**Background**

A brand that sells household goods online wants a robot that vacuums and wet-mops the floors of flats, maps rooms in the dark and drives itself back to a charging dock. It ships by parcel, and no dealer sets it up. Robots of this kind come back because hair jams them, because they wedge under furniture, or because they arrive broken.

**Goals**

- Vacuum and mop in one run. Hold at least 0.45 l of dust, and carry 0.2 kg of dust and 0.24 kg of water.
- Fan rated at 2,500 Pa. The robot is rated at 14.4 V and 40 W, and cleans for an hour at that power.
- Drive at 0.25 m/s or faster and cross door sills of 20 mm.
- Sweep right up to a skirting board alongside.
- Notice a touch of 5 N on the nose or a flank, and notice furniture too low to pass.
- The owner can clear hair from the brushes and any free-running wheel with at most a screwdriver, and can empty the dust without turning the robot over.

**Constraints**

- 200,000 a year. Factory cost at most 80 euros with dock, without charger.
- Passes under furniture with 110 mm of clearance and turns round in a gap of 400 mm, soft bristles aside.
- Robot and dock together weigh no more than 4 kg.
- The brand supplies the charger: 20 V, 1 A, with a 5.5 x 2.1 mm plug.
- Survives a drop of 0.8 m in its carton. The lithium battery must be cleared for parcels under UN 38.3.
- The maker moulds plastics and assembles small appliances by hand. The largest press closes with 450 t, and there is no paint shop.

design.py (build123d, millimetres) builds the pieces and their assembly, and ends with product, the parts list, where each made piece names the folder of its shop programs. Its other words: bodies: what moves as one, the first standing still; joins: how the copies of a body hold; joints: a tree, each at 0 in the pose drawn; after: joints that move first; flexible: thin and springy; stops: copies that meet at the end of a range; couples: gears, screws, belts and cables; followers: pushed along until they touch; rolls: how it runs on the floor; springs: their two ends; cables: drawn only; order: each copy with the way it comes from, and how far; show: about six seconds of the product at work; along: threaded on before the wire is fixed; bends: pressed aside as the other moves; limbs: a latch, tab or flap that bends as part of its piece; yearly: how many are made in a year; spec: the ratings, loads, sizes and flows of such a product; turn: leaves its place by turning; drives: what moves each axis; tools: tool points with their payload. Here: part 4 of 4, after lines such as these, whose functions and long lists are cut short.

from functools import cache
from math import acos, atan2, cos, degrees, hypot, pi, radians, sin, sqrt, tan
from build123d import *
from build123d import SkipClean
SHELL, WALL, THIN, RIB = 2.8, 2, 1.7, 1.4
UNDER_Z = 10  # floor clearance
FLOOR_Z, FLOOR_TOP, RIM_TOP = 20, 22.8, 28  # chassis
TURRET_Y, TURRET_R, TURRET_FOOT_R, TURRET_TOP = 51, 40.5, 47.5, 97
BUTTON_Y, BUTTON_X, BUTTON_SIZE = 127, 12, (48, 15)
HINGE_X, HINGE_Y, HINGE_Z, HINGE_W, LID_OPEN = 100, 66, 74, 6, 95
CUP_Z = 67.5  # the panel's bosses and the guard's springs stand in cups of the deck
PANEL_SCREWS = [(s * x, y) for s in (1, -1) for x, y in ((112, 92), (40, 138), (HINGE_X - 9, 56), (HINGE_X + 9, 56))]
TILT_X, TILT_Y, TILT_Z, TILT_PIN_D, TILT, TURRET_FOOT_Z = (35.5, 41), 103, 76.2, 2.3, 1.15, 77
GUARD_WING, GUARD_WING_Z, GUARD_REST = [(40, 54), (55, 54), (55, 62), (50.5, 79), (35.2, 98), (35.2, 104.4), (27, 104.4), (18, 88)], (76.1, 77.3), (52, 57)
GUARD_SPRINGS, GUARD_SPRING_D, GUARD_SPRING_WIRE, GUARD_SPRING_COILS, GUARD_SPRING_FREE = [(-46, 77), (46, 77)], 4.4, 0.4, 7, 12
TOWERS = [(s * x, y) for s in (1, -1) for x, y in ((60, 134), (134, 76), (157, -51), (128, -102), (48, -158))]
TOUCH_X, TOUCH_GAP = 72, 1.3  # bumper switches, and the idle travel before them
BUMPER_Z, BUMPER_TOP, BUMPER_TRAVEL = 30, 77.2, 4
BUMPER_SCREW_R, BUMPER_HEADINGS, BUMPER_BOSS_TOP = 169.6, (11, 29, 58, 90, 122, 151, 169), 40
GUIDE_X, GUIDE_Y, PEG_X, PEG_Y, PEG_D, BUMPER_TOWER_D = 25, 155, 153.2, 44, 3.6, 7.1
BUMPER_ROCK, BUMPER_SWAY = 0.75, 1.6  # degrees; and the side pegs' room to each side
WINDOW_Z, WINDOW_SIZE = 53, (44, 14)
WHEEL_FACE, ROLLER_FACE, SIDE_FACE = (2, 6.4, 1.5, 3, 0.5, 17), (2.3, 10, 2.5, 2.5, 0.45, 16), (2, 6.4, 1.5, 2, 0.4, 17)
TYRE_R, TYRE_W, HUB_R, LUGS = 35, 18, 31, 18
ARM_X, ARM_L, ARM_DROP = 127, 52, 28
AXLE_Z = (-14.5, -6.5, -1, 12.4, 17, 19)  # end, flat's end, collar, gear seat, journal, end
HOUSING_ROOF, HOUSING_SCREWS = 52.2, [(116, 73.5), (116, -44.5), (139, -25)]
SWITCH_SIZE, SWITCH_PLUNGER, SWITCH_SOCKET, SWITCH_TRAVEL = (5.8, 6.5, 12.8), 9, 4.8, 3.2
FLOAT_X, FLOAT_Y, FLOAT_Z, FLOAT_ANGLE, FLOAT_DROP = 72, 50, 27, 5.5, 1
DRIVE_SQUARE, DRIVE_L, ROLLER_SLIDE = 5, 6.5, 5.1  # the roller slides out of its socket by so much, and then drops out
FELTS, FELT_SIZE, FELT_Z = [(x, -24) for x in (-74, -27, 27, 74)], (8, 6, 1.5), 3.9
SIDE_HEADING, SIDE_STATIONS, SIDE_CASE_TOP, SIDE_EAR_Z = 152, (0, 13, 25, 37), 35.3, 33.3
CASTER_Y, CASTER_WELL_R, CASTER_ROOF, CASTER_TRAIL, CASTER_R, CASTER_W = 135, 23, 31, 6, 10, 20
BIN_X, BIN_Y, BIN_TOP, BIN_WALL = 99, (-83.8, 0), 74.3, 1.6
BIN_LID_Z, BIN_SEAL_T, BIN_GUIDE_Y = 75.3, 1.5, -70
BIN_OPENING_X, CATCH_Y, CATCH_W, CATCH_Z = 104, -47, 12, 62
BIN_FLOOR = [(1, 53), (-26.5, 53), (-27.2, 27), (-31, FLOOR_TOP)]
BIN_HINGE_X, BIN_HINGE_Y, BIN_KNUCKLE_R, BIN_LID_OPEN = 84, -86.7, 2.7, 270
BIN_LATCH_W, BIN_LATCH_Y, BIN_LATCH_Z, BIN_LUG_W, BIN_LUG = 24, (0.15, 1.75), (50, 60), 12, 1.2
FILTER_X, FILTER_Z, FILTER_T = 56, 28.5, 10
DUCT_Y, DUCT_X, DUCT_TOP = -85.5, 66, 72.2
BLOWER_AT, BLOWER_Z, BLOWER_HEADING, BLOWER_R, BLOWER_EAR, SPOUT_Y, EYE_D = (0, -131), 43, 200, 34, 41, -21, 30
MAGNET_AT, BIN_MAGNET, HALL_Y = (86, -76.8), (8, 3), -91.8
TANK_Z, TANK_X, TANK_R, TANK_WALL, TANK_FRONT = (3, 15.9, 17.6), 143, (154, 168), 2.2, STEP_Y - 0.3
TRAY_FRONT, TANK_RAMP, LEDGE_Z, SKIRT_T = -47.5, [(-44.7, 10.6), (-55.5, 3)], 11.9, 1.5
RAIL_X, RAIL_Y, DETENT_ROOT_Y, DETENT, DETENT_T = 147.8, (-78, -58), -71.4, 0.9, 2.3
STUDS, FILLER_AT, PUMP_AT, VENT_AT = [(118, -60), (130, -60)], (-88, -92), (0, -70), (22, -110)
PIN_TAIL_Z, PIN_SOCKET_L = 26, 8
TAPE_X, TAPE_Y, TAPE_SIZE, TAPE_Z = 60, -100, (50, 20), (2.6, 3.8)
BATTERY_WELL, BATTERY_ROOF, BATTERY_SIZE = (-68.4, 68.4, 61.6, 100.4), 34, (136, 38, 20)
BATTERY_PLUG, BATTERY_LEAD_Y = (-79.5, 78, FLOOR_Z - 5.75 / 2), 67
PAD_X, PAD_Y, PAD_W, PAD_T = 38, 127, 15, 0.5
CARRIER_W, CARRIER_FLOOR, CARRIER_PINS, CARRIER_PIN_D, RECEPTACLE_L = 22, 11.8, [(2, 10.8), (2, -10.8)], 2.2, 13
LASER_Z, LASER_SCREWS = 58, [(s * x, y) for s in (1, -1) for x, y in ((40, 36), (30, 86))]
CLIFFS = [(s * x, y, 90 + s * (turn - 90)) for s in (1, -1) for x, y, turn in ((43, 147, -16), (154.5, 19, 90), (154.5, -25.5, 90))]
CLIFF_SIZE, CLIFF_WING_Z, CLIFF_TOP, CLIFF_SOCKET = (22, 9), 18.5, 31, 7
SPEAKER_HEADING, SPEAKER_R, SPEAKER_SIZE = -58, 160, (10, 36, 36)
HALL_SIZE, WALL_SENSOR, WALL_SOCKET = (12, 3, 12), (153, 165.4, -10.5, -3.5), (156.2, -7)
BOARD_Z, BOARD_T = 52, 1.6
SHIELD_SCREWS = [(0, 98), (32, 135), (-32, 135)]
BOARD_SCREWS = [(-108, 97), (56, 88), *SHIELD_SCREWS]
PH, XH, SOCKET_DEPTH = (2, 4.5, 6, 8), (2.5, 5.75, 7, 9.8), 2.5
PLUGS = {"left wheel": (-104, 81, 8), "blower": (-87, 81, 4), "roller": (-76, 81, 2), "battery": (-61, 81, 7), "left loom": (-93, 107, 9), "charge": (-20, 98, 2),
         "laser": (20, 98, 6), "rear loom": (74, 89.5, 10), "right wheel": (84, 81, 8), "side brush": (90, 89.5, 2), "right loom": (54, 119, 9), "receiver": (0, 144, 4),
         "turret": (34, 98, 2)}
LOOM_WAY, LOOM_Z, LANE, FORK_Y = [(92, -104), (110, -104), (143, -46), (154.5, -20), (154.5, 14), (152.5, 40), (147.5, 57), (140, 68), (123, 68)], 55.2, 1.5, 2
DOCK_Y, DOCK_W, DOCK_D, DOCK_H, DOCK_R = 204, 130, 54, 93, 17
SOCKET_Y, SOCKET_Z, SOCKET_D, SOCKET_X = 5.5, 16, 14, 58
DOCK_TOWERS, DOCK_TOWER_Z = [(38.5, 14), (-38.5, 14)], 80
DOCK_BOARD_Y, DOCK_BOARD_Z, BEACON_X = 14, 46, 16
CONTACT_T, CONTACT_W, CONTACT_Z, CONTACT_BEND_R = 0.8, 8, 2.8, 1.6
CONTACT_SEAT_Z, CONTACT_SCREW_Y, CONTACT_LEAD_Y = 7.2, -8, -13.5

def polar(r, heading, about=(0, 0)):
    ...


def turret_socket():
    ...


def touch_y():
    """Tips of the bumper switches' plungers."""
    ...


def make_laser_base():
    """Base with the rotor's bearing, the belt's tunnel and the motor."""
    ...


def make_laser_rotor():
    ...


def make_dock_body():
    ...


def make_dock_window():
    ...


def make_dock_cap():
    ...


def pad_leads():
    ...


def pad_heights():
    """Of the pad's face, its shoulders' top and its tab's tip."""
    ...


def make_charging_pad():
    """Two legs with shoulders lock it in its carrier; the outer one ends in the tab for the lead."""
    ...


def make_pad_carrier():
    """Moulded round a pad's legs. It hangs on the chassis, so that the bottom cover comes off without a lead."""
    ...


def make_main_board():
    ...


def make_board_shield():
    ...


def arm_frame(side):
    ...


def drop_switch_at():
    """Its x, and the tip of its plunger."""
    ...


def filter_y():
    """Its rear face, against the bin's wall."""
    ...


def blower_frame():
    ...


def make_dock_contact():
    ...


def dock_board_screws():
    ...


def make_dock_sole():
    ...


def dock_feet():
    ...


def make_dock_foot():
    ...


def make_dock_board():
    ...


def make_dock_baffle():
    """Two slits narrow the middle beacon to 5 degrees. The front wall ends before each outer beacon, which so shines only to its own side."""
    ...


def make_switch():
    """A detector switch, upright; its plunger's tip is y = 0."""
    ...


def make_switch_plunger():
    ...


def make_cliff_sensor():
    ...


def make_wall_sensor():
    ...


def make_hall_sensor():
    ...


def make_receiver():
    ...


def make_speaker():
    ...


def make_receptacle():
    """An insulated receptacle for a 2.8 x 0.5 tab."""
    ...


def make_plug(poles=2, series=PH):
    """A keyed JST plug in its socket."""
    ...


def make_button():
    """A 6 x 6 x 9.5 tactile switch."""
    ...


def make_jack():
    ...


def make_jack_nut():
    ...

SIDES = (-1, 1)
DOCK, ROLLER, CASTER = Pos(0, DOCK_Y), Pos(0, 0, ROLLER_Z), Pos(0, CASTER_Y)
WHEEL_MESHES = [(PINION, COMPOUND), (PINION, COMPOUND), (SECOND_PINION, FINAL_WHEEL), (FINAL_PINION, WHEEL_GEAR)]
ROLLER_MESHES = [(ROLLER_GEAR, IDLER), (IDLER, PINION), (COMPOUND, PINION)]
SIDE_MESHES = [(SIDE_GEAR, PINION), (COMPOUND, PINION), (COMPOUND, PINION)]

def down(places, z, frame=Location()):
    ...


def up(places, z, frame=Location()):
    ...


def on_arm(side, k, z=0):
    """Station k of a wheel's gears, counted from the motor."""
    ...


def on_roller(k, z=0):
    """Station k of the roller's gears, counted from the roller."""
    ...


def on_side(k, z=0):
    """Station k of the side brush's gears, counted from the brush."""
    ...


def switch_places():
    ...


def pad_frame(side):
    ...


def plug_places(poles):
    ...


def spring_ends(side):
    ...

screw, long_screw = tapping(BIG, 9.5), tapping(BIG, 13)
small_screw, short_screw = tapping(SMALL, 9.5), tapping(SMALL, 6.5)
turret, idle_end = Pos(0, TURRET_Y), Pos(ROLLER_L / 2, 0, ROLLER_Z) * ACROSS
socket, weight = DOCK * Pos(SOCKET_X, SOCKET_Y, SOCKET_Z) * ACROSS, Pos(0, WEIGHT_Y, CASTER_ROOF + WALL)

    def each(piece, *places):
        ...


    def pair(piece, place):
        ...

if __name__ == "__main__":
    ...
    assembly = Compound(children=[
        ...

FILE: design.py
        *pair(make_charging_pad(), pad_frame),  # Charging pad
        *pair(make_pad_carrier(), pad_frame),  # Pad carrier
        *each(make_receptacle(), *down(pad_leads()[::-1], pad_heights()[1])),  # Pad receptacle
        Pos(0, 0, BOARD_Z) * make_main_board(),  # Main board-1
        Location() * make_board_shield(),  # Board shield-1
        *each(screw, *down(BOARD_SCREWS[:2], BOARD_Z + BOARD_T), *down(SHIELD_SCREWS, BOARD_Z + BOARD_T + WALL)),  # Board screw
        *pair(make_button(), lambda s: Pos(s * BUTTON_X, BUTTON_Y, BOARD_Z + BOARD_T)),  # Button
        *each(make_plug(2), *plug_places(2)),  # Plug 2 pole
        *each(make_plug(4), *plug_places(4)),  # Plug 4 pole
        *each(make_plug(6), *plug_places(6)),  # Plug 6 pole
        *each(make_plug(7, XH), *plug_places(7)),  # Plug 7 pole
        *each(make_plug(8), *plug_places(8)),  # Plug 8 pole
        *each(make_plug(9), *plug_places(9)),  # Plug 9 pole
        *each(make_plug(10), *plug_places(10)),  # Plug 10 pole
        turret * Pos(0, 0, LASER_Z) * make_laser_base(),  # Laser base-1
        turret * Pos(0, 0, LASER_Z) * make_laser_rotor(),  # Laser rotor-1
        *each(screw, *down(LASER_SCREWS, LASER_Z + 2)),  # Laser screw
        *each(make_cliff_sensor(), *(Pos(x, y) * Rot(0, 0, turn) for x, y, turn in CLIFFS)),  # Cliff sensor
        Location() * make_wall_sensor(),  # Wall sensor-1
        Location() * make_hall_sensor(),  # Bin sensor-1
        Location() * make_receiver(),  # Dock receiver-1
        *each(make_switch(), *switch_places()),  # Switch
        *each(make_switch_plunger(), *switch_places()),  # Switch plunger
        Rot(0, 0, SPEAKER_HEADING) * Pos(SPEAKER_R, 0, FLOOR_TOP) * make_speaker(),  # Speaker-1
        # dock
        DOCK * make_dock_body(),  # Dock body-1
        DOCK * make_dock_window(),  # Dock window-1
        DOCK * make_dock_cap(),  # Dock cap-1
        DOCK * make_dock_sole(),  # Dock sole-1
        *each(make_dock_foot(), *down(dock_feet(), 0, DOCK)),  # Dock foot
        *pair(make_dock_contact(), lambda s: DOCK * Pos(s * PAD_X, 0)),  # Dock contact
        *pair(short_screw, lambda s: DOCK * Pos(s * PAD_X, CONTACT_SCREW_Y, CONTACT_SEAT_Z + CONTACT_T)),  # Contact screw
        DOCK * Pos(0, DOCK_BOARD_Y, DOCK_BOARD_Z) * make_dock_board(),  # Dock board-1
        DOCK * make_dock_baffle(),  # Dock baffle-1
        *each(screw, *down(dock_board_screws(), DOCK_BOARD_Z + BOARD_T + WALL, DOCK), *up(DOCK_TOWERS, DOCK_TOWER_Z - WALL, DOCK)),  # Dock screw
        socket * make_jack(),  # Jack-1
        socket * Pos(0, 0, -6) * make_jack_nut(),  # Jack nut-1
    ])


# ---------------------------------------------------------------- the product
def made(material, finish, *names, **more):
    return {name: {"folder": name.lower().replace(" ", "_"), "material": material, "finish": finish, **more} for name in names}


def standard(size, *names):
    return {name: {"bought": size} for name in names}


def unit(what, material, **parts):
    """The parts of a bought unit, each with its finish and grams."""
    return {name.replace("_", " "): {"bought": what, "material": material, "finish": finish, "grams": grams} for name, (finish, grams) in parts.items()}


def can(what, name, face, grams, shaft_grams):
    case, rotor = f"{name} motor", f"{name} rotor"
    parts = unit(what, "steel", **{case: ("zinc steel", grams), rotor: ("steel", shaft_grams)})
    parts[case]["threads"] = [{"male": False, "d": face[3], "pitch": face[4], "from": [0, s * face[5] / 2, 0], "to": [0, s * face[5] / 2, -3.5]} for s in SIDES]
    return parts


def copies(name, last, first=1):
    return [f"{name}-{k}" for k in range(first, last + 1)]


def share(name, count, k):
    """The kth set of so many copies."""
    return copies(name, k * count, (k - 1) * count + 1)


def hinge(name, on, at, axis, **more):
    return {"name": name, "type": "hinge", "on": on, "moves": name, "at": list(at.position if isinstance(at, Location) else at), "axis": axis, **more}


def slide(name, axis, travel, at, **more):
    return {"name": name, "type": "slide", "on": "frame", "moves": name, "at": list(at), "axis": axis, "range": travel, **more}


def span(side, low, high):
    """A box on the right, or its mirror image on the left."""
    x0, x1 = sorted((side * low[0], side * high[0]))
    return [[x0, *low[1:]], [x1, *high[1:]]]


def geared(joints, gears, meshes):
    """Couples along a train, from its driven joint back to the rotor."""
    return [{"follows": joints[k + 1], "drive": joints[k], "ratio": -a[1] / b[1], "between": [gears[k + 1], gears[k]]} for k, (a, b) in enumerate(meshes)]


def put(names, way=None, travel=30, **more):
    return {"put": [names] if isinstance(names, str) else names, **({"from": list(way), "travel": travel} if way else {}), **more}


def group(name, *steps):
    return {"group": name, "steps": list(steps)}


def lead(d, *points, start="frame", end="frame"):
    """A cable in straight runs and bends of a little over three diameters."""
    points = [Vector(at) for at in points]
    ways = [(b - a).normalized() for a, b in zip(points, points[1:])]
    through = [(start, points[0], ways[0])]
    for corner, before, after in zip(points[1:], ways, ways[1:]):
        leg = 3.1 * d * tan(radians(before.get_angle(after)) / 2)
        through += [(end, corner - before * leg, before), (end, corner + after * leg, after)]
    through.append((end, points[-1], ways[-1]))
    return {"d": d, "finish": "black rubber", "through": [[body, [round(v, 2) for v in at], [round(v, 3) for v in way]] for body, at, way in through]}


def loom(d, foot, z, way, plug, pin=0, start="frame"):
    """A cable that rises from its foot, runs level under the deck and drops into a plug of the main board."""
    x, y, _ = PLUGS[plug]
    foot = foot if isinstance(foot, list) else [foot]
    level = [foot[-1][:2], *way, (x + pin, y)]
    return lead(d, *foot, *((*at, z) for at in level), (x + pin, y, PLUG_TOP), start=start)


def beside(way, shift):
    """A way shifted to its right, with mitred corners."""
    plan = [Vector(at[:2]) for at in way]
    sides = [(b - a).normalized().cross(Vector(Z)) for a, b in zip(plan, plan[1:])]
    return [tuple(at + (a + b) / (1 + a.dot(b)) * shift)[:2] for at, a, b in zip(plan, [sides[0], *sides], [*sides, sides[-1]])]


def twin(socket, *way, plug, pin):
    """The two wires of a switch, side by side from its socket to a plug."""
    x, y, _ = PLUGS[plug]
    points = [socket, *way, (x + pin, y, way[-1][2])]
    lanes = [[(*at, point[2]) for at, point in zip(beside(points, shift), points)] for shift in (-0.5, 0.5)]
    return [lead(0.9, *lane, (*lane[-1][:2], PLUG_TOP)) for lane in lanes]


def branch(d, s, lane, foot, joins, plug, pin, z=66.5):
    """One unit's branch of a side loom: from its socket into a lane at a corner of the loom's way, and up to its plug."""
    (x, y, _), level = PLUGS[plug], LOOM_Z + (lane // 3 - 1.5) * LANE
    *run, rise, last = [(s * u, v) for u, v in beside([*LOOM_WAY, (118, 84), (100, 85)], (lane % 3 - 1) * LANE)[joins:]]
    foot = foot if isinstance(foot, list) else [foot, (*foot[:2], level)]
    over = [(*last, z)] if s * (x + pin) < 100 else []
    return lead(d, *foot, *((*at, level) for at in run), (*rise, level + 6.5), *over, (x + pin, y, z), (x + pin, y, PLUG_TOP))


def battery_leads(s):
    """Two flat runs, of three plus wires and of three minus wires with the thermistor's, to and from the plug beside the pack."""
    (x, y, z), (px, py, _) = BATTERY_PLUG, PLUGS["battery"]
    x, bend = x + 4 * s, 95.5 - 2 * s
    return [lead(1.6, (-BATTERY_SIZE[0] / 2, bend, z), (x, bend, z), (x, y + XH[3], z)),
            lead(1.6, (x, y, z), (x, BATTERY_LEAD_Y, z), (x, BATTERY_LEAD_Y, 68.5), (px + 4 * s, py, 68.5), (px + 4 * s, py, BOARD_Z + BOARD_T + XH[3]))]


def side_looms(s, hand):
    (x, tip), (px, py, _), (pad_x, pad_y) = drop_switch_at(), PLUGS[f"{hand} wheel"], pad_leads()[0]
    socket, contact, back = s * (ARM_X - 34.5), (s * PAD_X, DOCK_Y + CONTACT_LEAD_Y), SWITCH_TRAVEL + SWITCH_SIZE[1] - SOCKET_DEPTH
    front, side, rear = ((s * u, v, CLIFF_TOP - SOCKET_DEPTH) for u, v in (polar(CLIFF_SOCKET, turn, (u, v)) for u, v, turn in CLIFFS[:3]))
    drop = lambda k: [(s * u, v, HOUSING_ROOF + SWITCH_SOCKET) for u, v in beside([(x, tip - back), (x, 29), (152.5, 29)], k - 0.5)]
    beacon = (s * 10, DOCK_Y + DOCK_BOARD_Y - 17)
    return [lead(2.4, (socket, ARM_L, TYRE_R + 12), (socket, ARM_L, 53), (socket, 68, 69.2), (px - 2 * s, py, 69.2), (px - 2 * s, py, PLUG_TOP), start=f"{hand} arm"),
            *(branch(0.9, s, 9 + k, drop(k), 5, f"{hand} wheel", s * (5 + 2 * k)) for k in (0, 1)),
            branch(1.4, s, 0, side, 5, f"{hand} loom", s * 6), branch(1.4, s, 1, rear, 4, f"{hand} loom", s * 2),
            *twin((s * TOUCH_X, touch_y() - back, FLOOR_TOP + SWITCH_SOCKET), (s * TOUCH_X, 133, FLOOR_TOP + SWITCH_SOCKET), (s * TOUCH_X, 130, 66.5), plug=f"{hand} loom", pin=-s * 2),
            loom(1.6, front, 68, [(s * 50, 131)], f"{hand} loom", -s * 6),
            loom(1.4, [(s * pad_x, pad_y, pad_heights()[1] + RECEPTACLE_L), (s * pad_x, pad_y, 30.5), (s * 55, pad_y, 30.5)], 66.3, [], "charge", s),
            lead(1.4, (*contact, CONTACT_SEAT_Z + CONTACT_T), (*contact, 24), (*beacon, 24), (*beacon, DOCK_BOARD_Z), start="dock", end="dock")]


def rear_loom():
    """Bin sensor, speaker, spring pins and wall sensor."""
    speaker = lambda k: [(*polar(k - 0.5, SPEAKER_HEADING + 90, polar(r, SPEAKER_HEADING)), LOOM_Z) for r in (SPEAKER_R - SPEAKER_SIZE[0] / 2 + SOCKET_DEPTH, SPEAKER_R - 14)]
    return [*(branch(0.9, 1, 6 + k, (MAGNET_AT[0] + 1.25 * (1 - k), HALL_Y, FLOOR_TOP + HALL_SIZE[2] - SOCKET_DEPTH), 0, "rear loom", 2 * k - 9) for k in range(3)),
            *(branch(0.9, 1, (5, 11)[k], speaker(k), 0, "rear loom", 1 + 2 * k) for k in (0, 1)),
            *(branch(1.4, 1, 3 + k, (*at, PIN_TAIL_Z + PIN_SOCKET_L), 2, "rear loom", 2 * k - 3) for k, at in enumerate(STUDS)),
            branch(1.4, 1, 2, (*WALL_SOCKET, RIM_TOP - 0.3 - SOCKET_DEPTH), 4, "rear loom", 7)]


X, Y, Z = [1, 0, 0], [0, 1, 0], [0, 0, 1]
LEFT, RIGHT, FRONT, REAR, ABOVE, BELOW = (-1, 0, 0), X, Y, (0, -1, 0), Z, (0, 0, -1)
DETENT_BEND, CATCH_BEND, LATCH_BEND = 4.9, 4.8, 5  # degrees that free the tank, the bin and its lid
BIN_LIFT, RUN = 100, 350  # the run is from the dock
PLUG_TOP = BOARD_Z + BOARD_T + PH[3]
HANDS = [(1, -1, "left"), (2, 1, "right")]
WHITE, GREY, BLACK, DARK, SMOKE = "white plastic", "light grey plastic", "black plastic", "dark grey plastic", "#50555a plastic"


def bent(limb, angle):
    return {f"{hand} {limb}": angle for _, _, hand in HANDS}


def wheel_gears(k):
    """From the wheel back to the motor."""
    return [f"{name}-{k}" for name in ("Wheel gear", "Final gear", "Second gear", "Compound gear", "Pinion")]


def wheel_train(hand):
    return [f"{hand} {name}" for name in ("wheel", "final gear", "second gear", "first gear", "rotor")]


ROLLER_TRAIN, ROLLER_GEARS = ["roller", "idler", "roller compound", "roller rotor"], ["Roller gear-1", "Idler-1", "Compound gear-3", "Roller pinion-1"]
SIDE_TRAIN, SIDE_GEARS = ["side brush", "side second gear", "side first gear", "side rotor"], ["Side gear-1", "Compound gear-4", "Compound gear-5", "Pinion-3"]
PLUG_COPIES = [name for poles in (2, 4, 6, 7, 8, 9, 10) for name in copies(f"Plug {poles} pole", len(plug_places(poles)))]
SWITCHES = ["left bumper switch", "right bumper switch", "left drop switch", "right drop switch", "turret switch"]


def wheel_bodies(k, hand):
    wheel, final, second, first, rotor = wheel_train(hand)
    gears = wheel_gears(k)
    return {f"{hand} arm": [f"{hand.title()} arm-1", f"Arm cover-{k}", f"Wheel motor-{k}", f"Wheel bearing outer-{k}", *share("Arm screw", 4, k), *share("Arm pin", 3, k), *share("Wheel motor screw", 2, k)],
            wheel: [f"{name}-{k}" for name in ("Wheel axle", "Wheel gear", "Wheel bearing inner", "Wheel hub", "Tyre", "Wheel screw")],
            final: gears[1:2], second: gears[2:3], first: gears[3:4], rotor: [f"Wheel rotor-{k}", gears[4]]}


def wheel_joins(k, hand):
    arm = f"{hand.title()} arm-1"
    return [*([pin, arm, "press"] for pin in share("Arm pin", 3, k)), [f"Wheel bearing outer-{k}", arm, "press"], [f"Wheel bearing inner-{k}", f"Wheel axle-{k}", "press"],
            [f"Wheel gear-{k}", f"Wheel axle-{k}", "press"], [f"Pinion-{k}", f"Wheel rotor-{k}", "press"], [f"Tyre-{k}", f"Wheel hub-{k}", "overmould"],
            [f"Switch-{k + 2}", f"{hand.title()} housing-1", "press"]]


def wheel_steps(k, s, hand):
    outer, inner, gears = (s, 0, 0), (-s, 0, 0), wheel_gears(k)
    return [group(f"{hand} wheel", put(f"Wheel hub-{k}"), put(f"Tyre-{k}", in_place="poured")),
            group(f"{hand} module", put(f"{hand.title()} arm-1"), put([f"Wheel bearing inner-{k}", f"Wheel bearing outer-{k}"], inner), put([f"Wheel motor-{k}", f"Wheel rotor-{k}"], inner, 40),
                  put(share("Wheel motor screw", 2, k), outer), put(share("Arm pin", 3, k), outer), *(put(gear, outer) for gear in gears[:0:-1]), put(f"Wheel axle-{k}", outer, 40), put(gears[0], outer),
                  put(f"Arm cover-{k}", outer), put(share("Arm screw", 4, k), outer), put(f"@{hand} wheel", inner), put(f"Wheel screw-{k}", inner)),
            put(f"@{hand} module", ABOVE, 90), put(f"{hand.title()} housing-1", ABOVE, 60), put(share("Housing screw", 3, 3 - k), ABOVE, 50), put(f"Wheel spring-{k}", ABOVE),
            put([f"Switch-{k + 2}", f"Switch plunger-{k + 2}"], ABOVE)]


product = {
    "name": "Robot vacuum and mop with laser turret, on its charging dock",
    "yearly": 200000,
    "pieces": {
        **made("PC-ABS", WHITE, "Top shell", "Bumper", "Bumper strip"),
        **made("ABS", WHITE, "Brush hub", "Caster fork", "Dock body", "Dock cap", "Dock sole"),
        **made("PC", WHITE, "Front panel", "Lid", "Lid hinge", "Turret guard"),
        **made("PC-ABS", GREY, "Chassis", "Bottom cover", "Pad carrier"),
        **made("ABS", GREY, "Roller guard", "Roller end cap", "Roller core", "Wheel hub"),
        **made("ABS", DARK, "Left arm", "Right arm", "Left housing", "Right housing", "Roller frame", "Pivot cap", "Roller gear case", "Duct frame", "Inlet duct", "Outlet duct"),
        **made("ABS", BLACK, "Dock baffle"),
        **made("PC", SMOKE, "Tank tray", "Tank top"),
        **made("PC", "clear", "Bin", "Bin lid", "Board shield"),
        **made("PC", BLACK, "Bumper window", "Dock window"),
        **made("acetal (POM)", WHITE, "Compound gear", "Second gear", "Wheel gear", "Idler"),
        **made("acetal (POM)", BLACK, "Caster roller", "Arm cover", "Roller gear cover", "Side gear case", "Side gear cover"),
        **made("PA6", WHITE, "Roller gear", "Side gear"),
        **made("PA6-GF30", BLACK, "Final gear"),
        **made("TPE", WHITE, "Side brush", "Button pad"),
        **made("TPE", DARK, "Tyre", "Roller blades"),
        **made("silicone", "dark grey rubber", "Guard lip", "Tank plug"),
        **made("silicone", "dark grey rubber", "Bellows", flexible=True),
        **made("rubber", "black rubber", "Bin flap", "Dock foot"),
        **made("foam", "black foam", "Bin seal", "Filter gasket", "Blower gasket", "Exhaust foam"),
        **made("fabric", "light grey fabric", "Mop pad"),
        **made("felt", "grey felt", "Guard felt"),
        **made("brass C360", "brass", "Pinion", "Roller pinion"),
        **made("free-cutting steel 11SMnPb30", "blackened steel", "Wheel axle", threads=[{"male": False, "d": 3, "pitch": 0.5, "from": [0, 0, AXLE_Z[0]], "to": [0, 0, AXLE_Z[0] + 8]}]),
        **made("cold-heading steel C10C", "zinc steel", "Caster stem"),
        **made("brass C260", "nickel", "Charging pad", "Tank stud"),
        **made("phosphor bronze", "nickel", "Dock contact", flexible=True),
        **made("stainless spring steel 301", "stainless steel", "Bumper spring", flexible=True),
        **made("stainless steel 304", "stainless steel", "Guard wire", set=True),
        **made("spring steel", "steel", "Wheel spring", "Guard spring"),
        **made("mild steel S235", "zinc steel", "Counterweight"),
        **made("FR4", "green", "Main board", "Dock board"),
        **standard("TAPPING 2.9x9.5", "Tower screw", "Cover screw", "Housing screw", "Blower screw", "Board screw", "Laser screw", "Dock screw"),
        **standard("TAPPING 2.9x13", "Side drive screw"),
        **standard("TAPPING 2.9x19", "Weight screw"),
        **standard("TAPPING 2.2x9.5", "Panel screw", "Bumper screw", "Nose screw", "Arm screw", "Gear case screw"),
        **standard("TAPPING 2.2x6.5", "Pivot screw", "Lug screw", "Brush screw", "Contact screw"),
        **standard("ISO7045 M2x4", "Motor screw"),
        **standard("ISO7045 M2.5x4", "Roller motor screw"),
        **standard("ISO7045 M3x4", "Wheel motor screw"),
        **standard("ISO7045 M3x8", "Wheel screw"),
        **standard("ISO2338 3x16", "Hinge pin"),
        **standard("ISO2338 2x14", "Arm pin"),
        **standard("ISO2338 2x10", "Roller pin"),
        **standard("ISO2338 2x12", "Side pin"),
        "Bin pin": {"bought": "hinge pin 2 x 12, knurled in the middle", "material": "stainless steel 304", "finish": "stainless steel", "grams": 0.3},
        **standard("ISO2338 3x30", "Caster axle"),
        "Caster clip": {"bought": "grip ring for a 4 mm caster stem, wire 0.45", "material": "spring steel", "finish": "steel", "grams": 0.02, "flexible": True},
        **standard("BEARING 686", "Wheel bearing inner", "Wheel bearing outer"),
        **standard("BEARING 6800", "Drive bearing inner", "Drive bearing outer"),
        **standard("BEARING 688", "Idle bearing inner", "Idle bearing outer"),
        **standard("MAGNET 8x3", "Bin magnet"),
        **standard("MAGNET 6x2", "Lid magnet"),
        **standard("JACK 5.5x2.1", "Jack"),
        **standard("ISO4035 M8x1", "Jack nut"),
        **can("DC motor RF-370 12 V 2 W 5000 rpm with Hall encoder, knurled shaft", "Wheel", WHEEL_FACE, 57, 3),
        **can("DC motor RS-385 12 V 7 W 9600 rpm, knurled shaft", "Roller", ROLLER_FACE, 78, 1),
        **can("DC motor RF-500 12 V 1 W 5700 rpm, knurled shaft", "Side", SIDE_FACE, 45, 0.6),
        **unit("brushless blower motor 14.4 V 22 W 2500 Pa with driver", "PC", Blower=(BLACK, 145), Impeller=(BLACK, 25)),
        **unit("laser distance scanner 5 V 1.5 W with its motor and belt", "PC", Laser_base=(BLACK, 120), Laser_rotor=("#b3201c plastic", 60)),
        **unit("detector switch 30 V 0.1 A, travel 3.2, makes at 1", "PA6", Switch=(BLACK, 0.6), Switch_plunger=(WHITE, 0.1)),
        **unit("Li-ion pack 4 x 18650, 14.4 V 3.2 Ah, with protection board and thermistor", "PVC", Battery=("blue plastic", 205)),
        **unit("diaphragm micro pump 5 V 0.5 W, potted", "ABS", Pump=(WHITE, 7)),
        **unit("speaker 8 ohm 1 W in its box", "ABS", Speaker=(BLACK, 18)),
        **unit("infrared cliff sensor 3.3 V", "PC", Cliff_sensor=(BLACK, 3)),
        **unit("infrared wall sensor 3.3 V", "PC", Wall_sensor=(BLACK, 1)),
        **unit("infrared twin receiver 38 kHz 3.3 V", "PC", Dock_receiver=(BLACK, 4)),
        **unit("Hall switch module 3.3 V, 2 mT", "FR4", Bin_sensor=(BLACK, 0.6)),
        **unit("tactile switch 6 x 6 x 9.5, 24 V 50 mA", "PA6", Button=(BLACK, 0.3)),

        **unit("spring-loaded contact pin 4 mm, 2 A", "brass", Spring_pin=("gold", 0.7)),
        **unit("crimp socket contact for a 1.2 mm pin, sleeved, 3 A", "brass", Pin_socket=(BLACK, 0.2)),
        **unit("insulated receptacle 2.8 x 0.5 to DIN 46245, 5 A", "brass", Pad_receptacle=("red plastic", 0.4)),
        **unit("pleated EPA filter cartridge 117 x 50 x 10", "PP", Filter=(WHITE, 18)),
        **unit("self-adhesive vent patch 10, porous membrane on polyester", "PET", Vent_patch=(WHITE, 0.05)),
        **unit("JST XH wire-to-wire plug and socket, 7 poles, 3 A", "PA6", Battery_plug=(WHITE, 1.5)),
        **unit("JST XH plug and socket, 7 poles, 3 A", "PA6", Plug_7_pole=(WHITE, 1.2)),
        **unit("self-adhesive hook tape 50 x 20", "PA6", Hook_tape=(WHITE, 0.6)),
        **unit("beaded edge tape (keder), bead 3, woven polyester, 266 long", "fabric", Mop_hem=("light grey fabric", 5)),
        **unit("tuft of nylon bristles", "PA6", Side_tuft=("#8a8a8c plastic", 0.2)),
        **unit("strip of nylon bristles", "PA6", Bristle_row=(WHITE, 2.5)),
        **{name: part for poles in (2, 4, 6, 8, 9, 10) for name, part in unit(f"JST PH plug and socket, {poles} poles, 2 A", "PA6", **{f"Plug {poles} pole": (WHITE, 0.1 * poles)}).items()},
    },
    "bodies": {
        "frame": ["Chassis-1"],
        "lid": ["Lid-1", *copies("Lid hinge", 2), *copies("Hinge pin", 2), "Lid magnet-1"],
        "turret guard": ["Turret guard-1"],
        "bumper": ["Bumper-1", "Bumper window-1", "Bumper strip-1", *copies("Bumper screw", len(BUMPER_HEADINGS))],
        **{name: body for k, _, hand in HANDS for name, body in wheel_bodies(k, hand).items()},
        "roller frame": ["Roller frame-1", "Roller gear case-1", "Roller gear cover-1", *copies("Gear case screw", 3), *copies("Lug screw", 2), *copies("Roller pin", 2), "Roller motor-1",
                         *copies("Roller motor screw", 2), "Drive bearing outer-1", "Roller end cap-1", "Idle bearing inner-1", "Roller guard-1", *copies("Guard wire", 2), "Guard lip-1", "Bellows-1",
                         *copies("Guard felt", len(FELTS))],
        "roller": ["Roller gear-1", "Drive bearing inner-1", "Roller core-1", "Roller blades-1", *copies("Bristle row", 2), "Idle bearing outer-1"],
        "idler": ["Idler-1"], "roller compound": ["Compound gear-3"], "roller rotor": ["Roller rotor-1", "Roller pinion-1"],
        "side brush": ["Side gear-1", "Brush hub-1", "Side brush-1", *copies("Side tuft", 3), "Brush screw-1"],
        "side second gear": ["Compound gear-4"], "side first gear": ["Compound gear-5"], "side rotor": ["Side rotor-1", "Pinion-3"],
        "caster": ["Caster fork-1", "Caster stem-1", "Caster clip-1", "Caster axle-1"], "caster roller": ["Caster roller-1"],
        "laser": ["Laser rotor-1"], "impeller": ["Impeller-1"],
        "bin": ["Bin-1", *copies("Bin pin", 2), "Bin flap-1", "Filter-1", "Bin magnet-1"], "bin lid": ["Bin lid-1", "Bin seal-1"],
        "tank": ["Tank tray-1", "Tank top-1", "Tank plug-1", "Vent patch-1", *copies("Tank stud", 2), "Pump-1", *copies("Hook tape", 2)], "mop": ["Mop pad-1", "Mop hem-1"],
        "dock": ["Dock body-1", "Dock window-1", "Dock cap-1", "Dock sole-1", "Dock board-1", "Dock baffle-1", "Jack-1", "Jack nut-1", *copies("Dock foot", 2), *copies("Dock contact", 2),
                 *copies("Contact screw", 2), *copies("Dock screw", 4)],
        **{name: [f"Switch plunger-{k + 1}"] for k, name in enumerate(SWITCHES)},
    },
    "joins": [
        *(join for k, _, hand in HANDS for join in wheel_joins(k, hand)),
        *(join for k in (1, 2) for join in ([f"Lid hinge-{k}", "Lid-1", "weld"], [f"Hinge pin-{k}", f"Lid hinge-{k}", "press"], [f"Roller pin-{k}", "Roller gear case-1", "press"],
                                            [f"Side pin-{k}", "Side gear case-1", "press"], [f"Bristle row-{k}", "Roller core-1", "glue"], [f"Guard wire-{k}", "Roller guard-1", "stake"],
                                            [f"Tank stud-{k}", "Tank top-1", "glue"], [f"Hook tape-{k}", "Tank tray-1", "glue"],
                                            [f"Pad carrier-{k}", f"Charging pad-{k}", "overmould"], [f"Pad receptacle-{k}", f"Charging pad-{k}", "press"],
                                            [f"Pin socket-{k}", f"Spring pin-{k}", "press"], [f"Button-{k}", "Main board-1", "solder"], [f"Dock foot-{k}", "Dock sole-1", "glue"])),
        # these fits only hold for assembly: the cover or the top shell then traps each part
        *([name, "Chassis-1", "press"] for name in (*copies("Cliff sensor", 6), *copies("Switch", 2), *copies("Spring pin", 2), *copies("Pad carrier", 2), "Wall sensor-1", "Speaker-1")),
        ["Switch-5", "Top shell-1", "press"], ["Bin sensor-1", "Chassis-1", "glue"], ["Battery plug-1", "Chassis-1", "glue"], ["Lid magnet-1", "Lid-1", "glue"], ["Lid magnet-2", "Top shell-1", "glue"],
        # thread locker
        *([f"Wheel screw-{k}", f"Wheel axle-{k}", "glue"] for k in (1, 2)),
        *([name, f"Wheel motor-{k}", "glue"] for k in (1, 2) for name in share("Wheel motor screw", 2, k)),
        *([f"{screw}-{k}", motor, "glue"] for screw, motor in (("Roller motor screw", "Roller motor-1"), ("Motor screw", "Side motor-1")) for k in (1, 2)),
        *([name, "Main board-1", "solder"] for name in PLUG_COPIES),
        *([name, "Side brush-1", "overmould"] for name in ("Brush hub-1", *copies("Side tuft", 3))),
        *([name, "Roller guard-1", "glue"] for name in copies("Guard felt", len(FELTS))),
        ["Bumper window-1", "Bumper-1", "glue"], ["Dock window-1", "Dock body-1", "glue"],
        ["Roller pinion-1", "Roller rotor-1", "press"], ["Pinion-3", "Side rotor-1", "press"],
        ["Drive bearing outer-1", "Roller gear case-1", "press"], ["Drive bearing inner-1", "Roller gear-1", "press"],
        ["Idle bearing outer-1", "Roller core-1", "press"], ["Idle bearing inner-1", "Roller end cap-1", "press"],
        ["Roller blades-1", "Roller core-1", "overmould"], ["Roller guard-1", "Roller frame-1", "snap"], ["Guard lip-1", "Roller guard-1", "press"], ["Bellows-1", "Roller frame-1", "press"],
        ["Caster stem-1", "Caster fork-1", "press"], ["Caster axle-1", "Caster fork-1", "snap"], ["Caster clip-1", "Caster stem-1", "snap"],
        ["Bin flap-1", "Bin-1", "glue"],  # along its front edge only, about which it bends.
        *([name, "Bin-1", "press"] for name in copies("Bin pin", 2)), ["Bin seal-1", "Bin lid-1", "glue"], ["Bin magnet-1", "Bin-1", "glue"],
        ["Duct frame-1", "Inlet duct-1", "weld"], ["Filter gasket-1", "Duct frame-1", "glue"],
        ["Blower gasket-1", "Inlet duct-1", "glue"], ["Outlet duct-1", "Blower-1", "press"], ["Exhaust foam-1", "Outlet duct-1", "glue"],
        ["Tank top-1", "Tank tray-1", "weld"], ["Tank plug-1", "Tank top-1", "press"], ["Vent patch-1", "Tank top-1", "glue"], ["Pump-1", "Tank tray-1", "glue"],
        ["Mop hem-1", "Mop pad-1", "sew"],
    ],
    "joints": [
        *(hinge(f"{hand} arm", "frame", arm_frame(s), X, range=[0, ARM_DROP], holds_by="load", lifted=True) for _, s, hand in HANDS),
        *(hinge(name, f"{hand} arm", on_arm(s, 4 - k), X) for _, s, hand in HANDS for k, name in enumerate(wheel_train(hand))),
        hinge("roller frame", "frame", (0, FLOAT_Y, FLOAT_Z), X, range=[-FLOAT_ANGLE, FLOAT_DROP], holds_by="load", lifted=True),
        *(hinge(name, "roller frame", on_roller(k), X) for k, name in enumerate(ROLLER_TRAIN)),
        *(hinge(name, "frame", on_side(k, FLOOR_TOP), Z) for k, name in enumerate(SIDE_TRAIN)),
        hinge("caster", "frame", (0, CASTER_Y, CASTER_ROOF), Z),
        hinge("caster roller", "caster", (0, CASTER_Y - CASTER_TRAIL, CASTER_R), X),
        hinge("laser", "frame", (0, TURRET_Y, LASER_Z), Z),
        hinge("impeller", "frame", blower_frame(), Z),
        # two magnets hold the lid shut, and open it leans past centre on its stops.
        hinge("lid", "frame", (0, HINGE_Y, HINGE_Z), list(LEFT), range=[0, LID_OPEN], holds_by="hand"),
        hinge("turret guard", "frame", (0, TILT_Y, TILT_Z), X, range=[0, TILT]),
        slide("bumper", list(REAR), {"slide": [0, BUMPER_TRAVEL], "turn": [-BUMPER_ROCK, BUMPER_ROCK]}, (0, GUIDE_Y, FLOOR_Z), type="turn-slide", about=Z, after={"bumper.slide": BUMPER_TRAVEL / 2}),
        # the pull on the bin or the tank bends its catches aside over their slopes
        slide("bin", Z, [0, BIN_LIFT], (0, BIN_Y[0] / 2, FLOOR_TOP), comes_out=True, holds_by="hand", after={"lid": LID_OPEN, **bent("bin catch", CATCH_BEND)}),
        hinge("bin lid", "bin", (0, BIN_HINGE_Y, BIN_TOP), X, range=[0, BIN_LID_OPEN], holds_by=["Bin lid-1", "Bin-1"],
              after={"lid": LID_OPEN, **bent("bin catch", CATCH_BEND), "bin": BIN_LIFT, "bin latch": LATCH_BEND}),
        slide("tank", list(REAR), [0, 110], (0, RAIL_Y[1], TANK_Z[1]), comes_out=True, holds_by=["Tank top-1", "Bottom cover-1"], after=bent("tank detent", DETENT_BEND)),
        # the mop is peeled off its tapes and drawn out of the groove
        slide("mop", X, [0, 2 * TANK_X], (0, TRAY_FRONT, LEDGE_Z), on="tank", loose=True),
        # the dock stands by itself
        slide("dock", Y, [0, RUN], (0, PAD_Y, UNDER_Z), loose=True),
        *(slide(name, way, [-SWITCH_TRAVEL, 0], (place * Pos(0, 0, SWITCH_PLUNGER)).position) for name, way, place in zip(SWITCHES, (Y, Y, Y, Y, Z), switch_places())),
    ],
    "stops": [
        *({"joint": f"{hand} arm", "at": at, "between": [f"{hand.title()} arm-1", f"{hand.title()} housing-1"]} for _, _, hand in HANDS for at in (0, ARM_DROP)),
        {"joint": "roller frame", "at": FLOAT_DROP, "between": ["Roller frame-1", "Chassis-1"]},
        {"joint": "roller frame", "at": -FLOAT_ANGLE, "between": ["Roller frame-1", "Top shell-1"]},
        *({"joint": "bumper.slide", "at": at, "between": ["Bumper strip-1", "Chassis-1"]} for at in (0, BUMPER_TRAVEL)),
        {"joint": "turret guard", "at": 0, "between": ["Turret guard-1", "Front panel-1"]},
        {"joint": "turret guard", "at": TILT, "between": ["Turret guard-1", "Top shell-1"]},
        {"joint": "lid", "at": 0, "between": ["Lid-1", "Top shell-1"]},
        {"joint": "lid", "at": LID_OPEN, "between": ["Lid hinge-1", "Front panel-1"]},
    ],
    "couples": [
        *(couple for k, _, hand in HANDS for couple in geared(wheel_train(hand), wheel_gears(k), [mesh[::-1] for mesh in WHEEL_MESHES[::-1]])),
        *geared(ROLLER_TRAIN, ROLLER_GEARS, ROLLER_MESHES),
        *geared(SIDE_TRAIN, SIDE_GEARS, SIDE_MESHES),
    ],
    "followers": [
        *({"joint": name, "between": [f"Switch plunger-{k + 1}", by], "toward": 1} for k, (name, by) in enumerate(zip(SWITCHES, ("Bumper-1", "Bumper-1", "Left arm-1", "Right arm-1", "Turret guard-1")))),
    ],
    "springs": [
        *({"copy": f"Wheel spring-{k}", "from": ["frame", spring_ends(s)[0]], "to": [f"{hand} arm", spring_ends(s)[1]]} for k, s, hand in HANDS),
        *({"copy": f"Guard spring-{k}", "from": ["frame", [*at, CUP_Z]], "to": ["turret guard", [*at, GUARD_WING_Z[0]]]} for k, at in enumerate(GUARD_SPRINGS, 1)),
    ],
    "limbs": [
        *({"name": f"{hand} tank detent", "of": "Tank top-1", "box": span(s, (TANK_X + 1, DETENT_ROOT_Y, TANK_Z[1] - 1), (RAIL_X + 2, TANK_FRONT, TANK_Z[2] + 1)),
           "at": [s * (RAIL_X - 1.2), DETENT_ROOT_Y, TANK_Z[1]], "axis": [0, 0, s], "range": [0, DETENT_BEND]} for _, s, hand in HANDS),
        *({"name": f"{hand} bin catch", "of": "Bin lid-1", "box": span(s, (BIN_OPENING_X - 2.2, CATCH_Y - CATCH_W / 2 - 1, CATCH_Z - 6), (BIN_OPENING_X + 2, CATCH_Y + CATCH_W / 2 + 1, BIN_LID_Z - 0.2)),
           "at": [s * (BIN_OPENING_X - 1.25), CATCH_Y, BIN_LID_Z - 0.2], "axis": [0, s, 0], "range": [0, CATCH_BEND]} for _, s, hand in HANDS),
        {"name": "bin latch", "of": "Bin lid-1", "box": [[-BIN_LATCH_W / 2 - 1, BIN_Y[1], BIN_LATCH_Z[0] - 1], [BIN_LATCH_W / 2 + 1, BIN_LATCH_Y[1] + 1, BIN_LID_Z - 0.2]],
         "at": [0, sum(BIN_LATCH_Y) / 2, BIN_LID_Z - 0.2], "axis": X, "range": [0, LATCH_BEND], "after": {"lid": LID_OPEN, **bent("bin catch", CATCH_BEND), "bin": BIN_LIFT}},
    ],
    "bends": [["Bumper spring-1", "Bumper-1"], ["Bellows-1", "Bin-1"]],
    "rolls": {"along": list(REAR), "wheels": [["left wheel", "Tyre-1"], ["right wheel", "Tyre-2"], ["caster roller", "Caster roller-1"]]},
    "drives": [
        *({"joint": f"{hand} wheel", "by": [f"Wheel motor-{k}", f"Wheel rotor-{k}"], "rated": 0.15, "peak": 0.6, "speed": 480, "brake": False} for k, _, hand in HANDS),
        {"joint": "roller", "by": ["Roller motor-1", "Roller rotor-1"], "rated": 0.04, "peak": 0.15, "speed": 7200, "brake": False},
        {"joint": "side brush", "by": ["Side motor-1", "Side rotor-1"], "rated": 0.03, "peak": 0.12, "speed": 1140, "brake": False},
        {"joint": "laser", "by": ["Laser base-1", "Laser rotor-1"], "rated": 0.005, "peak": 0.015, "speed": 1800, "brake": False},
        {"joint": "impeller", "by": ["Blower-1", "Impeller-1"], "rated": 0.009, "peak": 0.015, "speed": 108000, "brake": False},
    ],
    # The payload is the water and a bin of dust.
    "tools": [{"on": "Bin-1", "at": [0, BIN_Y[0] / 2, 45], "payload_kg": 0.2}, {"on": "Tank tray-1", "at": [0, TAPE_Y, 10], "payload_kg": 0.24}],
    # Rails: VBAT 14.4 V, 3.1 A running and 6.0 A peak, from the pack over three 3 A pins a pole, an 8 A fuse and the power switch Q7;
    #   +5V 1.5 A from buck converter U2; +3V3 0.6 A from regulator U3;
    #   charge 20 V 0.6 A from the dock's jack, its fuse and switch, the contacts and the pads (plus on the right) to charger U4.
    # Power button SW1 turns Q7 on, and pulses from controller U1 keep it on: when they stop, by intent or by a hung program, every load is cut from the pack. The dock wakes U1.
    # U4 charges only while U1 enables it: U1 reads the pack's thermistor and the charge current, and ends the charge outside 0 to 45 C or under 60 mA.
    # Wheel motors, 0.3 A, limited to 0.92 A for the peak torque: H-bridges U5 and U6, plugs "left wheel" and "right wheel", which also bring the encoders and the drop switches to U1.
    # Roller motor, 0.6 A and 2 A peak: Q1, plug "roller". Side motor, 0.15 A and 0.4 A stalled: Q2, plug "side brush". U1 reads a shunt under each, and stops a jammed brush.
    # Blower, 1.5 A, with its own driver: VBAT, speed command and tachometer on plug "blower".
    # Cliff sensors, whose emitters Q5 pulses, and bumper switches: inputs of U1, plugs "left loom" and "right loom". Turret switch: U1, plug "turret". Dock receiver: U1, plug "receiver".
    # Pump on Q4 over the spring pins and studs, speaker on amplifier U7, bin sensor and wall sensor on U1: plug "rear loom".
    # There are no brakes: the bridges short the wheel motors. The drop switches stop all drives through U1.
    "cables": [
        *(cable for _, s, hand in HANDS for cable in side_looms(s, hand)),
        *(cable for s in SIDES for cable in battery_leads(s)),
        *rear_loom(),
        branch(2.4, -1, 7, [*((*polar(r, BLOWER_HEADING, BLOWER_AT), 69.3) for r in (20, 32)), (-75, -112, 69.3)], 1, "blower", 0, 69.3),
        *(loom(1.2, [(s - 50, 40.4, 54), (s - 50, 56, 54)], 66.3, [(s - 74, 60)], "roller", s, "roller frame") for s in SIDES),
        *(loom(1.2, (94 + 5 * s, 110, SIDE_CASE_TOP + THIN + 19.5), 68, [], "side brush", s) for s in SIDES),
        loom(2.4, [(0, TURRET_Y + 27, LASER_Z - 3), (0, 91, LASER_Z - 3)], 70.2, [], "laser"),
        loom(1.6, (0, 157, WINDOW_Z + 6 - SOCKET_DEPTH), 67, [], "receiver"),
        *(loom(0.9, [(*at, TURRET_FOOT_Z - SWITCH_TRAVEL - SWITCH_SIZE[1] + SOCKET_DEPTH), (*at, 60), (69 - s / 2, 20 + s / 2, 60), (69 - s / 2, 66, 60)], 66.5, [], "turret", -s)
          for s in SIDES for at in [polar(s / 2, 90, turret_socket())]),
        *(lead(1, (*at, TANK_Z[2] - 5.3), (*at, 8), (110, y, 8), (PUMP_AT[0] + 14, y, 8), start="tank", end="tank") for at, y in zip(STUDS, (PUMP_AT[1] + 3, PUMP_AT[1] - 3))),
        lead(2, (47, DOCK_Y + SOCKET_Y - 3.25, SOCKET_Z), (47, DOCK_Y - 5, SOCKET_Z), (47, DOCK_Y - 5, 30), (18, DOCK_Y - 5, 30), (18, DOCK_Y + DOCK_BOARD_Y - 1, 30),
             (18, DOCK_Y + DOCK_BOARD_Y - 1, DOCK_BOARD_Z), start="dock", end="dock"),
    ],
    "order": [
        put("Chassis-1"),
        # sensors, switches, pads and counterweight
        put([*copies("Cliff sensor", 6), *copies("Spring pin", 2)], BELOW), put(["Wall sensor-1", "Bin sensor-1", "Speaker-1"], ABOVE, 60),
        *(put([f"Switch-{k}", f"Switch plunger-{k}"], ABOVE, 60) for k in (1, 2)),
        *(group(f"{hand} pad", put(f"Charging pad-{k}"), put(f"Pad carrier-{k}", ABOVE)) for k, _, hand in HANDS),
        *(put(f"@{hand} pad", BELOW) for _, _, hand in HANDS), put([*copies("Pad receptacle", 2), *copies("Pin socket", 2)], ABOVE, 50),
        put("Counterweight-1", ABOVE, 40), put(copies("Weight screw", 2), ABOVE),
        put("Bumper spring-1", ABOVE), put("Dock receiver-1", ABOVE), put(copies("Nose screw", 2), ABOVE),
        # wheel modules
        *(step for hand in HANDS for step in wheel_steps(*hand)),
        # roller module
        group("roller drive", put("Roller gear case-1"), put(["Drive bearing inner-1", "Drive bearing outer-1"], RIGHT), put(["Roller motor-1", "Roller rotor-1"], RIGHT),
              put(copies("Roller motor screw", 2), LEFT), put(copies("Roller pin", 2), LEFT), *(put(ROLLER_GEARS[k], LEFT) for k in (3, 2, 1, 0)), put("Roller gear cover-1", LEFT),
              put(copies("Gear case screw", 3), LEFT)),
        group("roller module", put("Roller frame-1"), put("@roller drive", LEFT, 60), put(copies("Lug screw", 2), LEFT), put("Bellows-1", ABOVE)),
        put("@roller module", ABOVE, 90), put(copies("Pivot cap", 2), ABOVE, 50), put(copies("Pivot screw", 2), ABOVE, 50),
        # side brush drive
        group("side motor", put("Side gear cover-1"), put(["Side motor-1", "Side rotor-1"], ABOVE), put(copies("Motor screw", 2), BELOW), put("Pinion-3", BELOW)),
        group("side drive", put("Side gear case-1"), put(copies("Side pin", 2), ABOVE), *(put(gear, ABOVE, 40) for gear in SIDE_GEARS[:3]), put("@side motor", ABOVE)),
        put("@side drive", ABOVE, 70), put(copies("Side drive screw", 3), ABOVE, 50),
        # air path
        group("inlet", put("Inlet duct-1"), put("Duct frame-1", FRONT), put("Filter gasket-1", FRONT), put("Blower gasket-1", ABOVE)),
        put("@inlet", ABOVE, 60),
        group("blower", put(["Blower-1", "Impeller-1"]), put("Outlet duct-1", (*polar(1, BLOWER_HEADING), 0)), put("Exhaust foam-1", (*polar(1, BLOWER_HEADING), 0), 60)),
        put("@blower", ABOVE, 60), put(copies("Blower screw", 2), ABOVE),
        group("bin lid", put("Bin lid-1"), put("Bin seal-1", BELOW)),
        group("bin", put("Bin-1"), put(["Bin magnet-1", "Bin flap-1", "Filter-1"], ABOVE, 60), put("@bin lid", ABOVE), put("Bin pin-1", LEFT), put("Bin pin-2", RIGHT)),
        put("@bin", ABOVE, 60),
        # board and laser
        group("board", put("Main board-1"), put([*PLUG_COPIES, *copies("Button", 2)], ABOVE)),
        put("@board", ABOVE), put("Board shield-1", ABOVE), put(copies("Board screw", 5), ABOVE),
        put(["Laser base-1", "Laser rotor-1"], ABOVE, 40), put(copies("Laser screw", 4), ABOVE, 50),
        # top
        group("lid", put("Lid-1"), put([*copies("Lid hinge", 2), "Lid magnet-1"], BELOW, 40), put("Hinge pin-1", LEFT, 20), put("Hinge pin-2", RIGHT, 20)),
        group("top", put("Top shell-1"), put(["Switch-5", "Switch plunger-5"], ABOVE), put([*copies("Guard spring", 2), "Button pad-1", "Lid magnet-2"], ABOVE), put("Turret guard-1", ABOVE),
              put("@lid", ABOVE, 50), put("Front panel-1", ABOVE), put(copies("Panel screw", len(PANEL_SCREWS)), BELOW, 60)),
        put("@top", ABOVE, 90), put(copies("Tower screw", len(TOWERS)), BELOW, 60),
        group("bumper", put("Bumper-1"), put("Bumper window-1", REAR)),
        put("@bumper", FRONT, 190), put("Bumper strip-1", BELOW), put(copies("Bumper screw", len(BUMPER_HEADINGS)), BELOW),
        # underside
        put(["Battery-1", "Battery plug-1"], BELOW, 40),
        put("Bottom cover-1", BELOW, 40), put(copies("Cover screw", 8), BELOW, 40),
        group("roller", put("Roller core-1"), put("Roller blades-1", in_place="poured"), put("Bristle row-1", REAR), put("Bristle row-2", FRONT),
              put(["Idle bearing inner-1", "Idle bearing outer-1"], RIGHT), put("Roller end cap-1", RIGHT)),
        put("@roller", BELOW, path=[[ROLLER_SLIDE, 0, 0], [0, 0, -50]]),
        group("guard", put("Roller guard-1"), put("Guard lip-1", BELOW), put(copies("Guard wire", 2), BELOW), put(copies("Guard felt", len(FELTS)), BELOW)),
        put("@guard", BELOW),
        group("caster roller", put("Caster roller-1"), put("Caster axle-1", RIGHT, 40)),
        group("caster", put("Caster fork-1"), put("Caster stem-1", ABOVE), put("Caster clip-1", ABOVE, 10), put("@caster roller", BELOW)),
        put("@caster", BELOW, 40),
        group("side brush", put(["Brush hub-1", *copies("Side tuft", 3)]), put("Side brush-1", in_place="poured")),
        put("@side brush", BELOW), put("Brush screw-1", BELOW),
        group("tank top", put("Tank top-1"), put([*copies("Tank stud", 2), "Tank plug-1", "Vent patch-1"], ABOVE)),
        group("mop", put("Mop pad-1"), put("Mop hem-1", BELOW)),
        group("tank", put("Tank tray-1"), put("Pump-1", ABOVE), put("@tank top", ABOVE), put(copies("Hook tape", 2), BELOW), put("@mop", RIGHT, 2 * TANK_X)),
        put("@tank", REAR, 140),
        # dock
        group("dock sole", put("Dock sole-1"), put(copies("Dock foot", 2), BELOW), put(copies("Dock contact", 2), ABOVE), put(copies("Contact screw", 2), ABOVE), put("Dock board-1", ABOVE, 50),
              put("Dock baffle-1", ABOVE, 50), put(copies("Dock screw", 2), ABOVE, 50)),
        group("dock", put("Dock body-1"), put("Jack-1", RIGHT), put("Jack nut-1", LEFT), put("Dock window-1", ABOVE, 80), put("Dock cap-1", ABOVE), put("@dock sole", BELOW, 90),
              put(copies("Dock screw", 4, 3), BELOW, 90)),
        put("@dock", FRONT, 80),
    ],
    "show": [
        {"move": {"laser": 360}, "seconds": 0.6, "steady": True},
        {"move": {"roll": RUN, "dock": RUN, "laser": 1080}, "seconds": 1.4, "steady": True},
        {"move": {"roll": 70, "dock": 70, "laser": 1800, "side brush": 1080, "roller": -2160, "impeller": 3600}, "seconds": 2, "steady": True},
        {"move": {"bumper.slide": BUMPER_TRAVEL, "turret guard": TILT}, "seconds": 0.2}, {"move": {"bumper.slide": 0, "turret guard": 0}, "seconds": 0.2},
        {"move": {"lid": LID_OPEN, **bent("bin catch", CATCH_BEND)}, "seconds": 0.8},
        {"move": {"bin": 60}, "seconds": 0.8}, {"move": {"bin": 0}, "seconds": 0.6}, {"move": {"lid": 0, **bent("bin catch", 0)}, "seconds": 0.6},
    ],
    # 3.4 kg for the robot; the dock's 0.2 kg is an estimate.
    "spec": {"grams": 3600, "volts": 14.4, "watts": 40, "flows": [
        {"of": "air", "in": [0, -14, 8.5], "out": [0, -14, BIN_FLOOR[0][1] - 3], "bore": 1.5},
        {"of": "air", "in": [0, -30, 62], "out": [0, filter_y() + FILTER_T + 2, 45], "bore": 8},
        {"of": "air", "in": [0, DUCT_Y - 5.5, 50], "out": list((blower_frame() * Pos(58, SPOUT_Y, 8)).position), "bore": 5},
    ]},
}
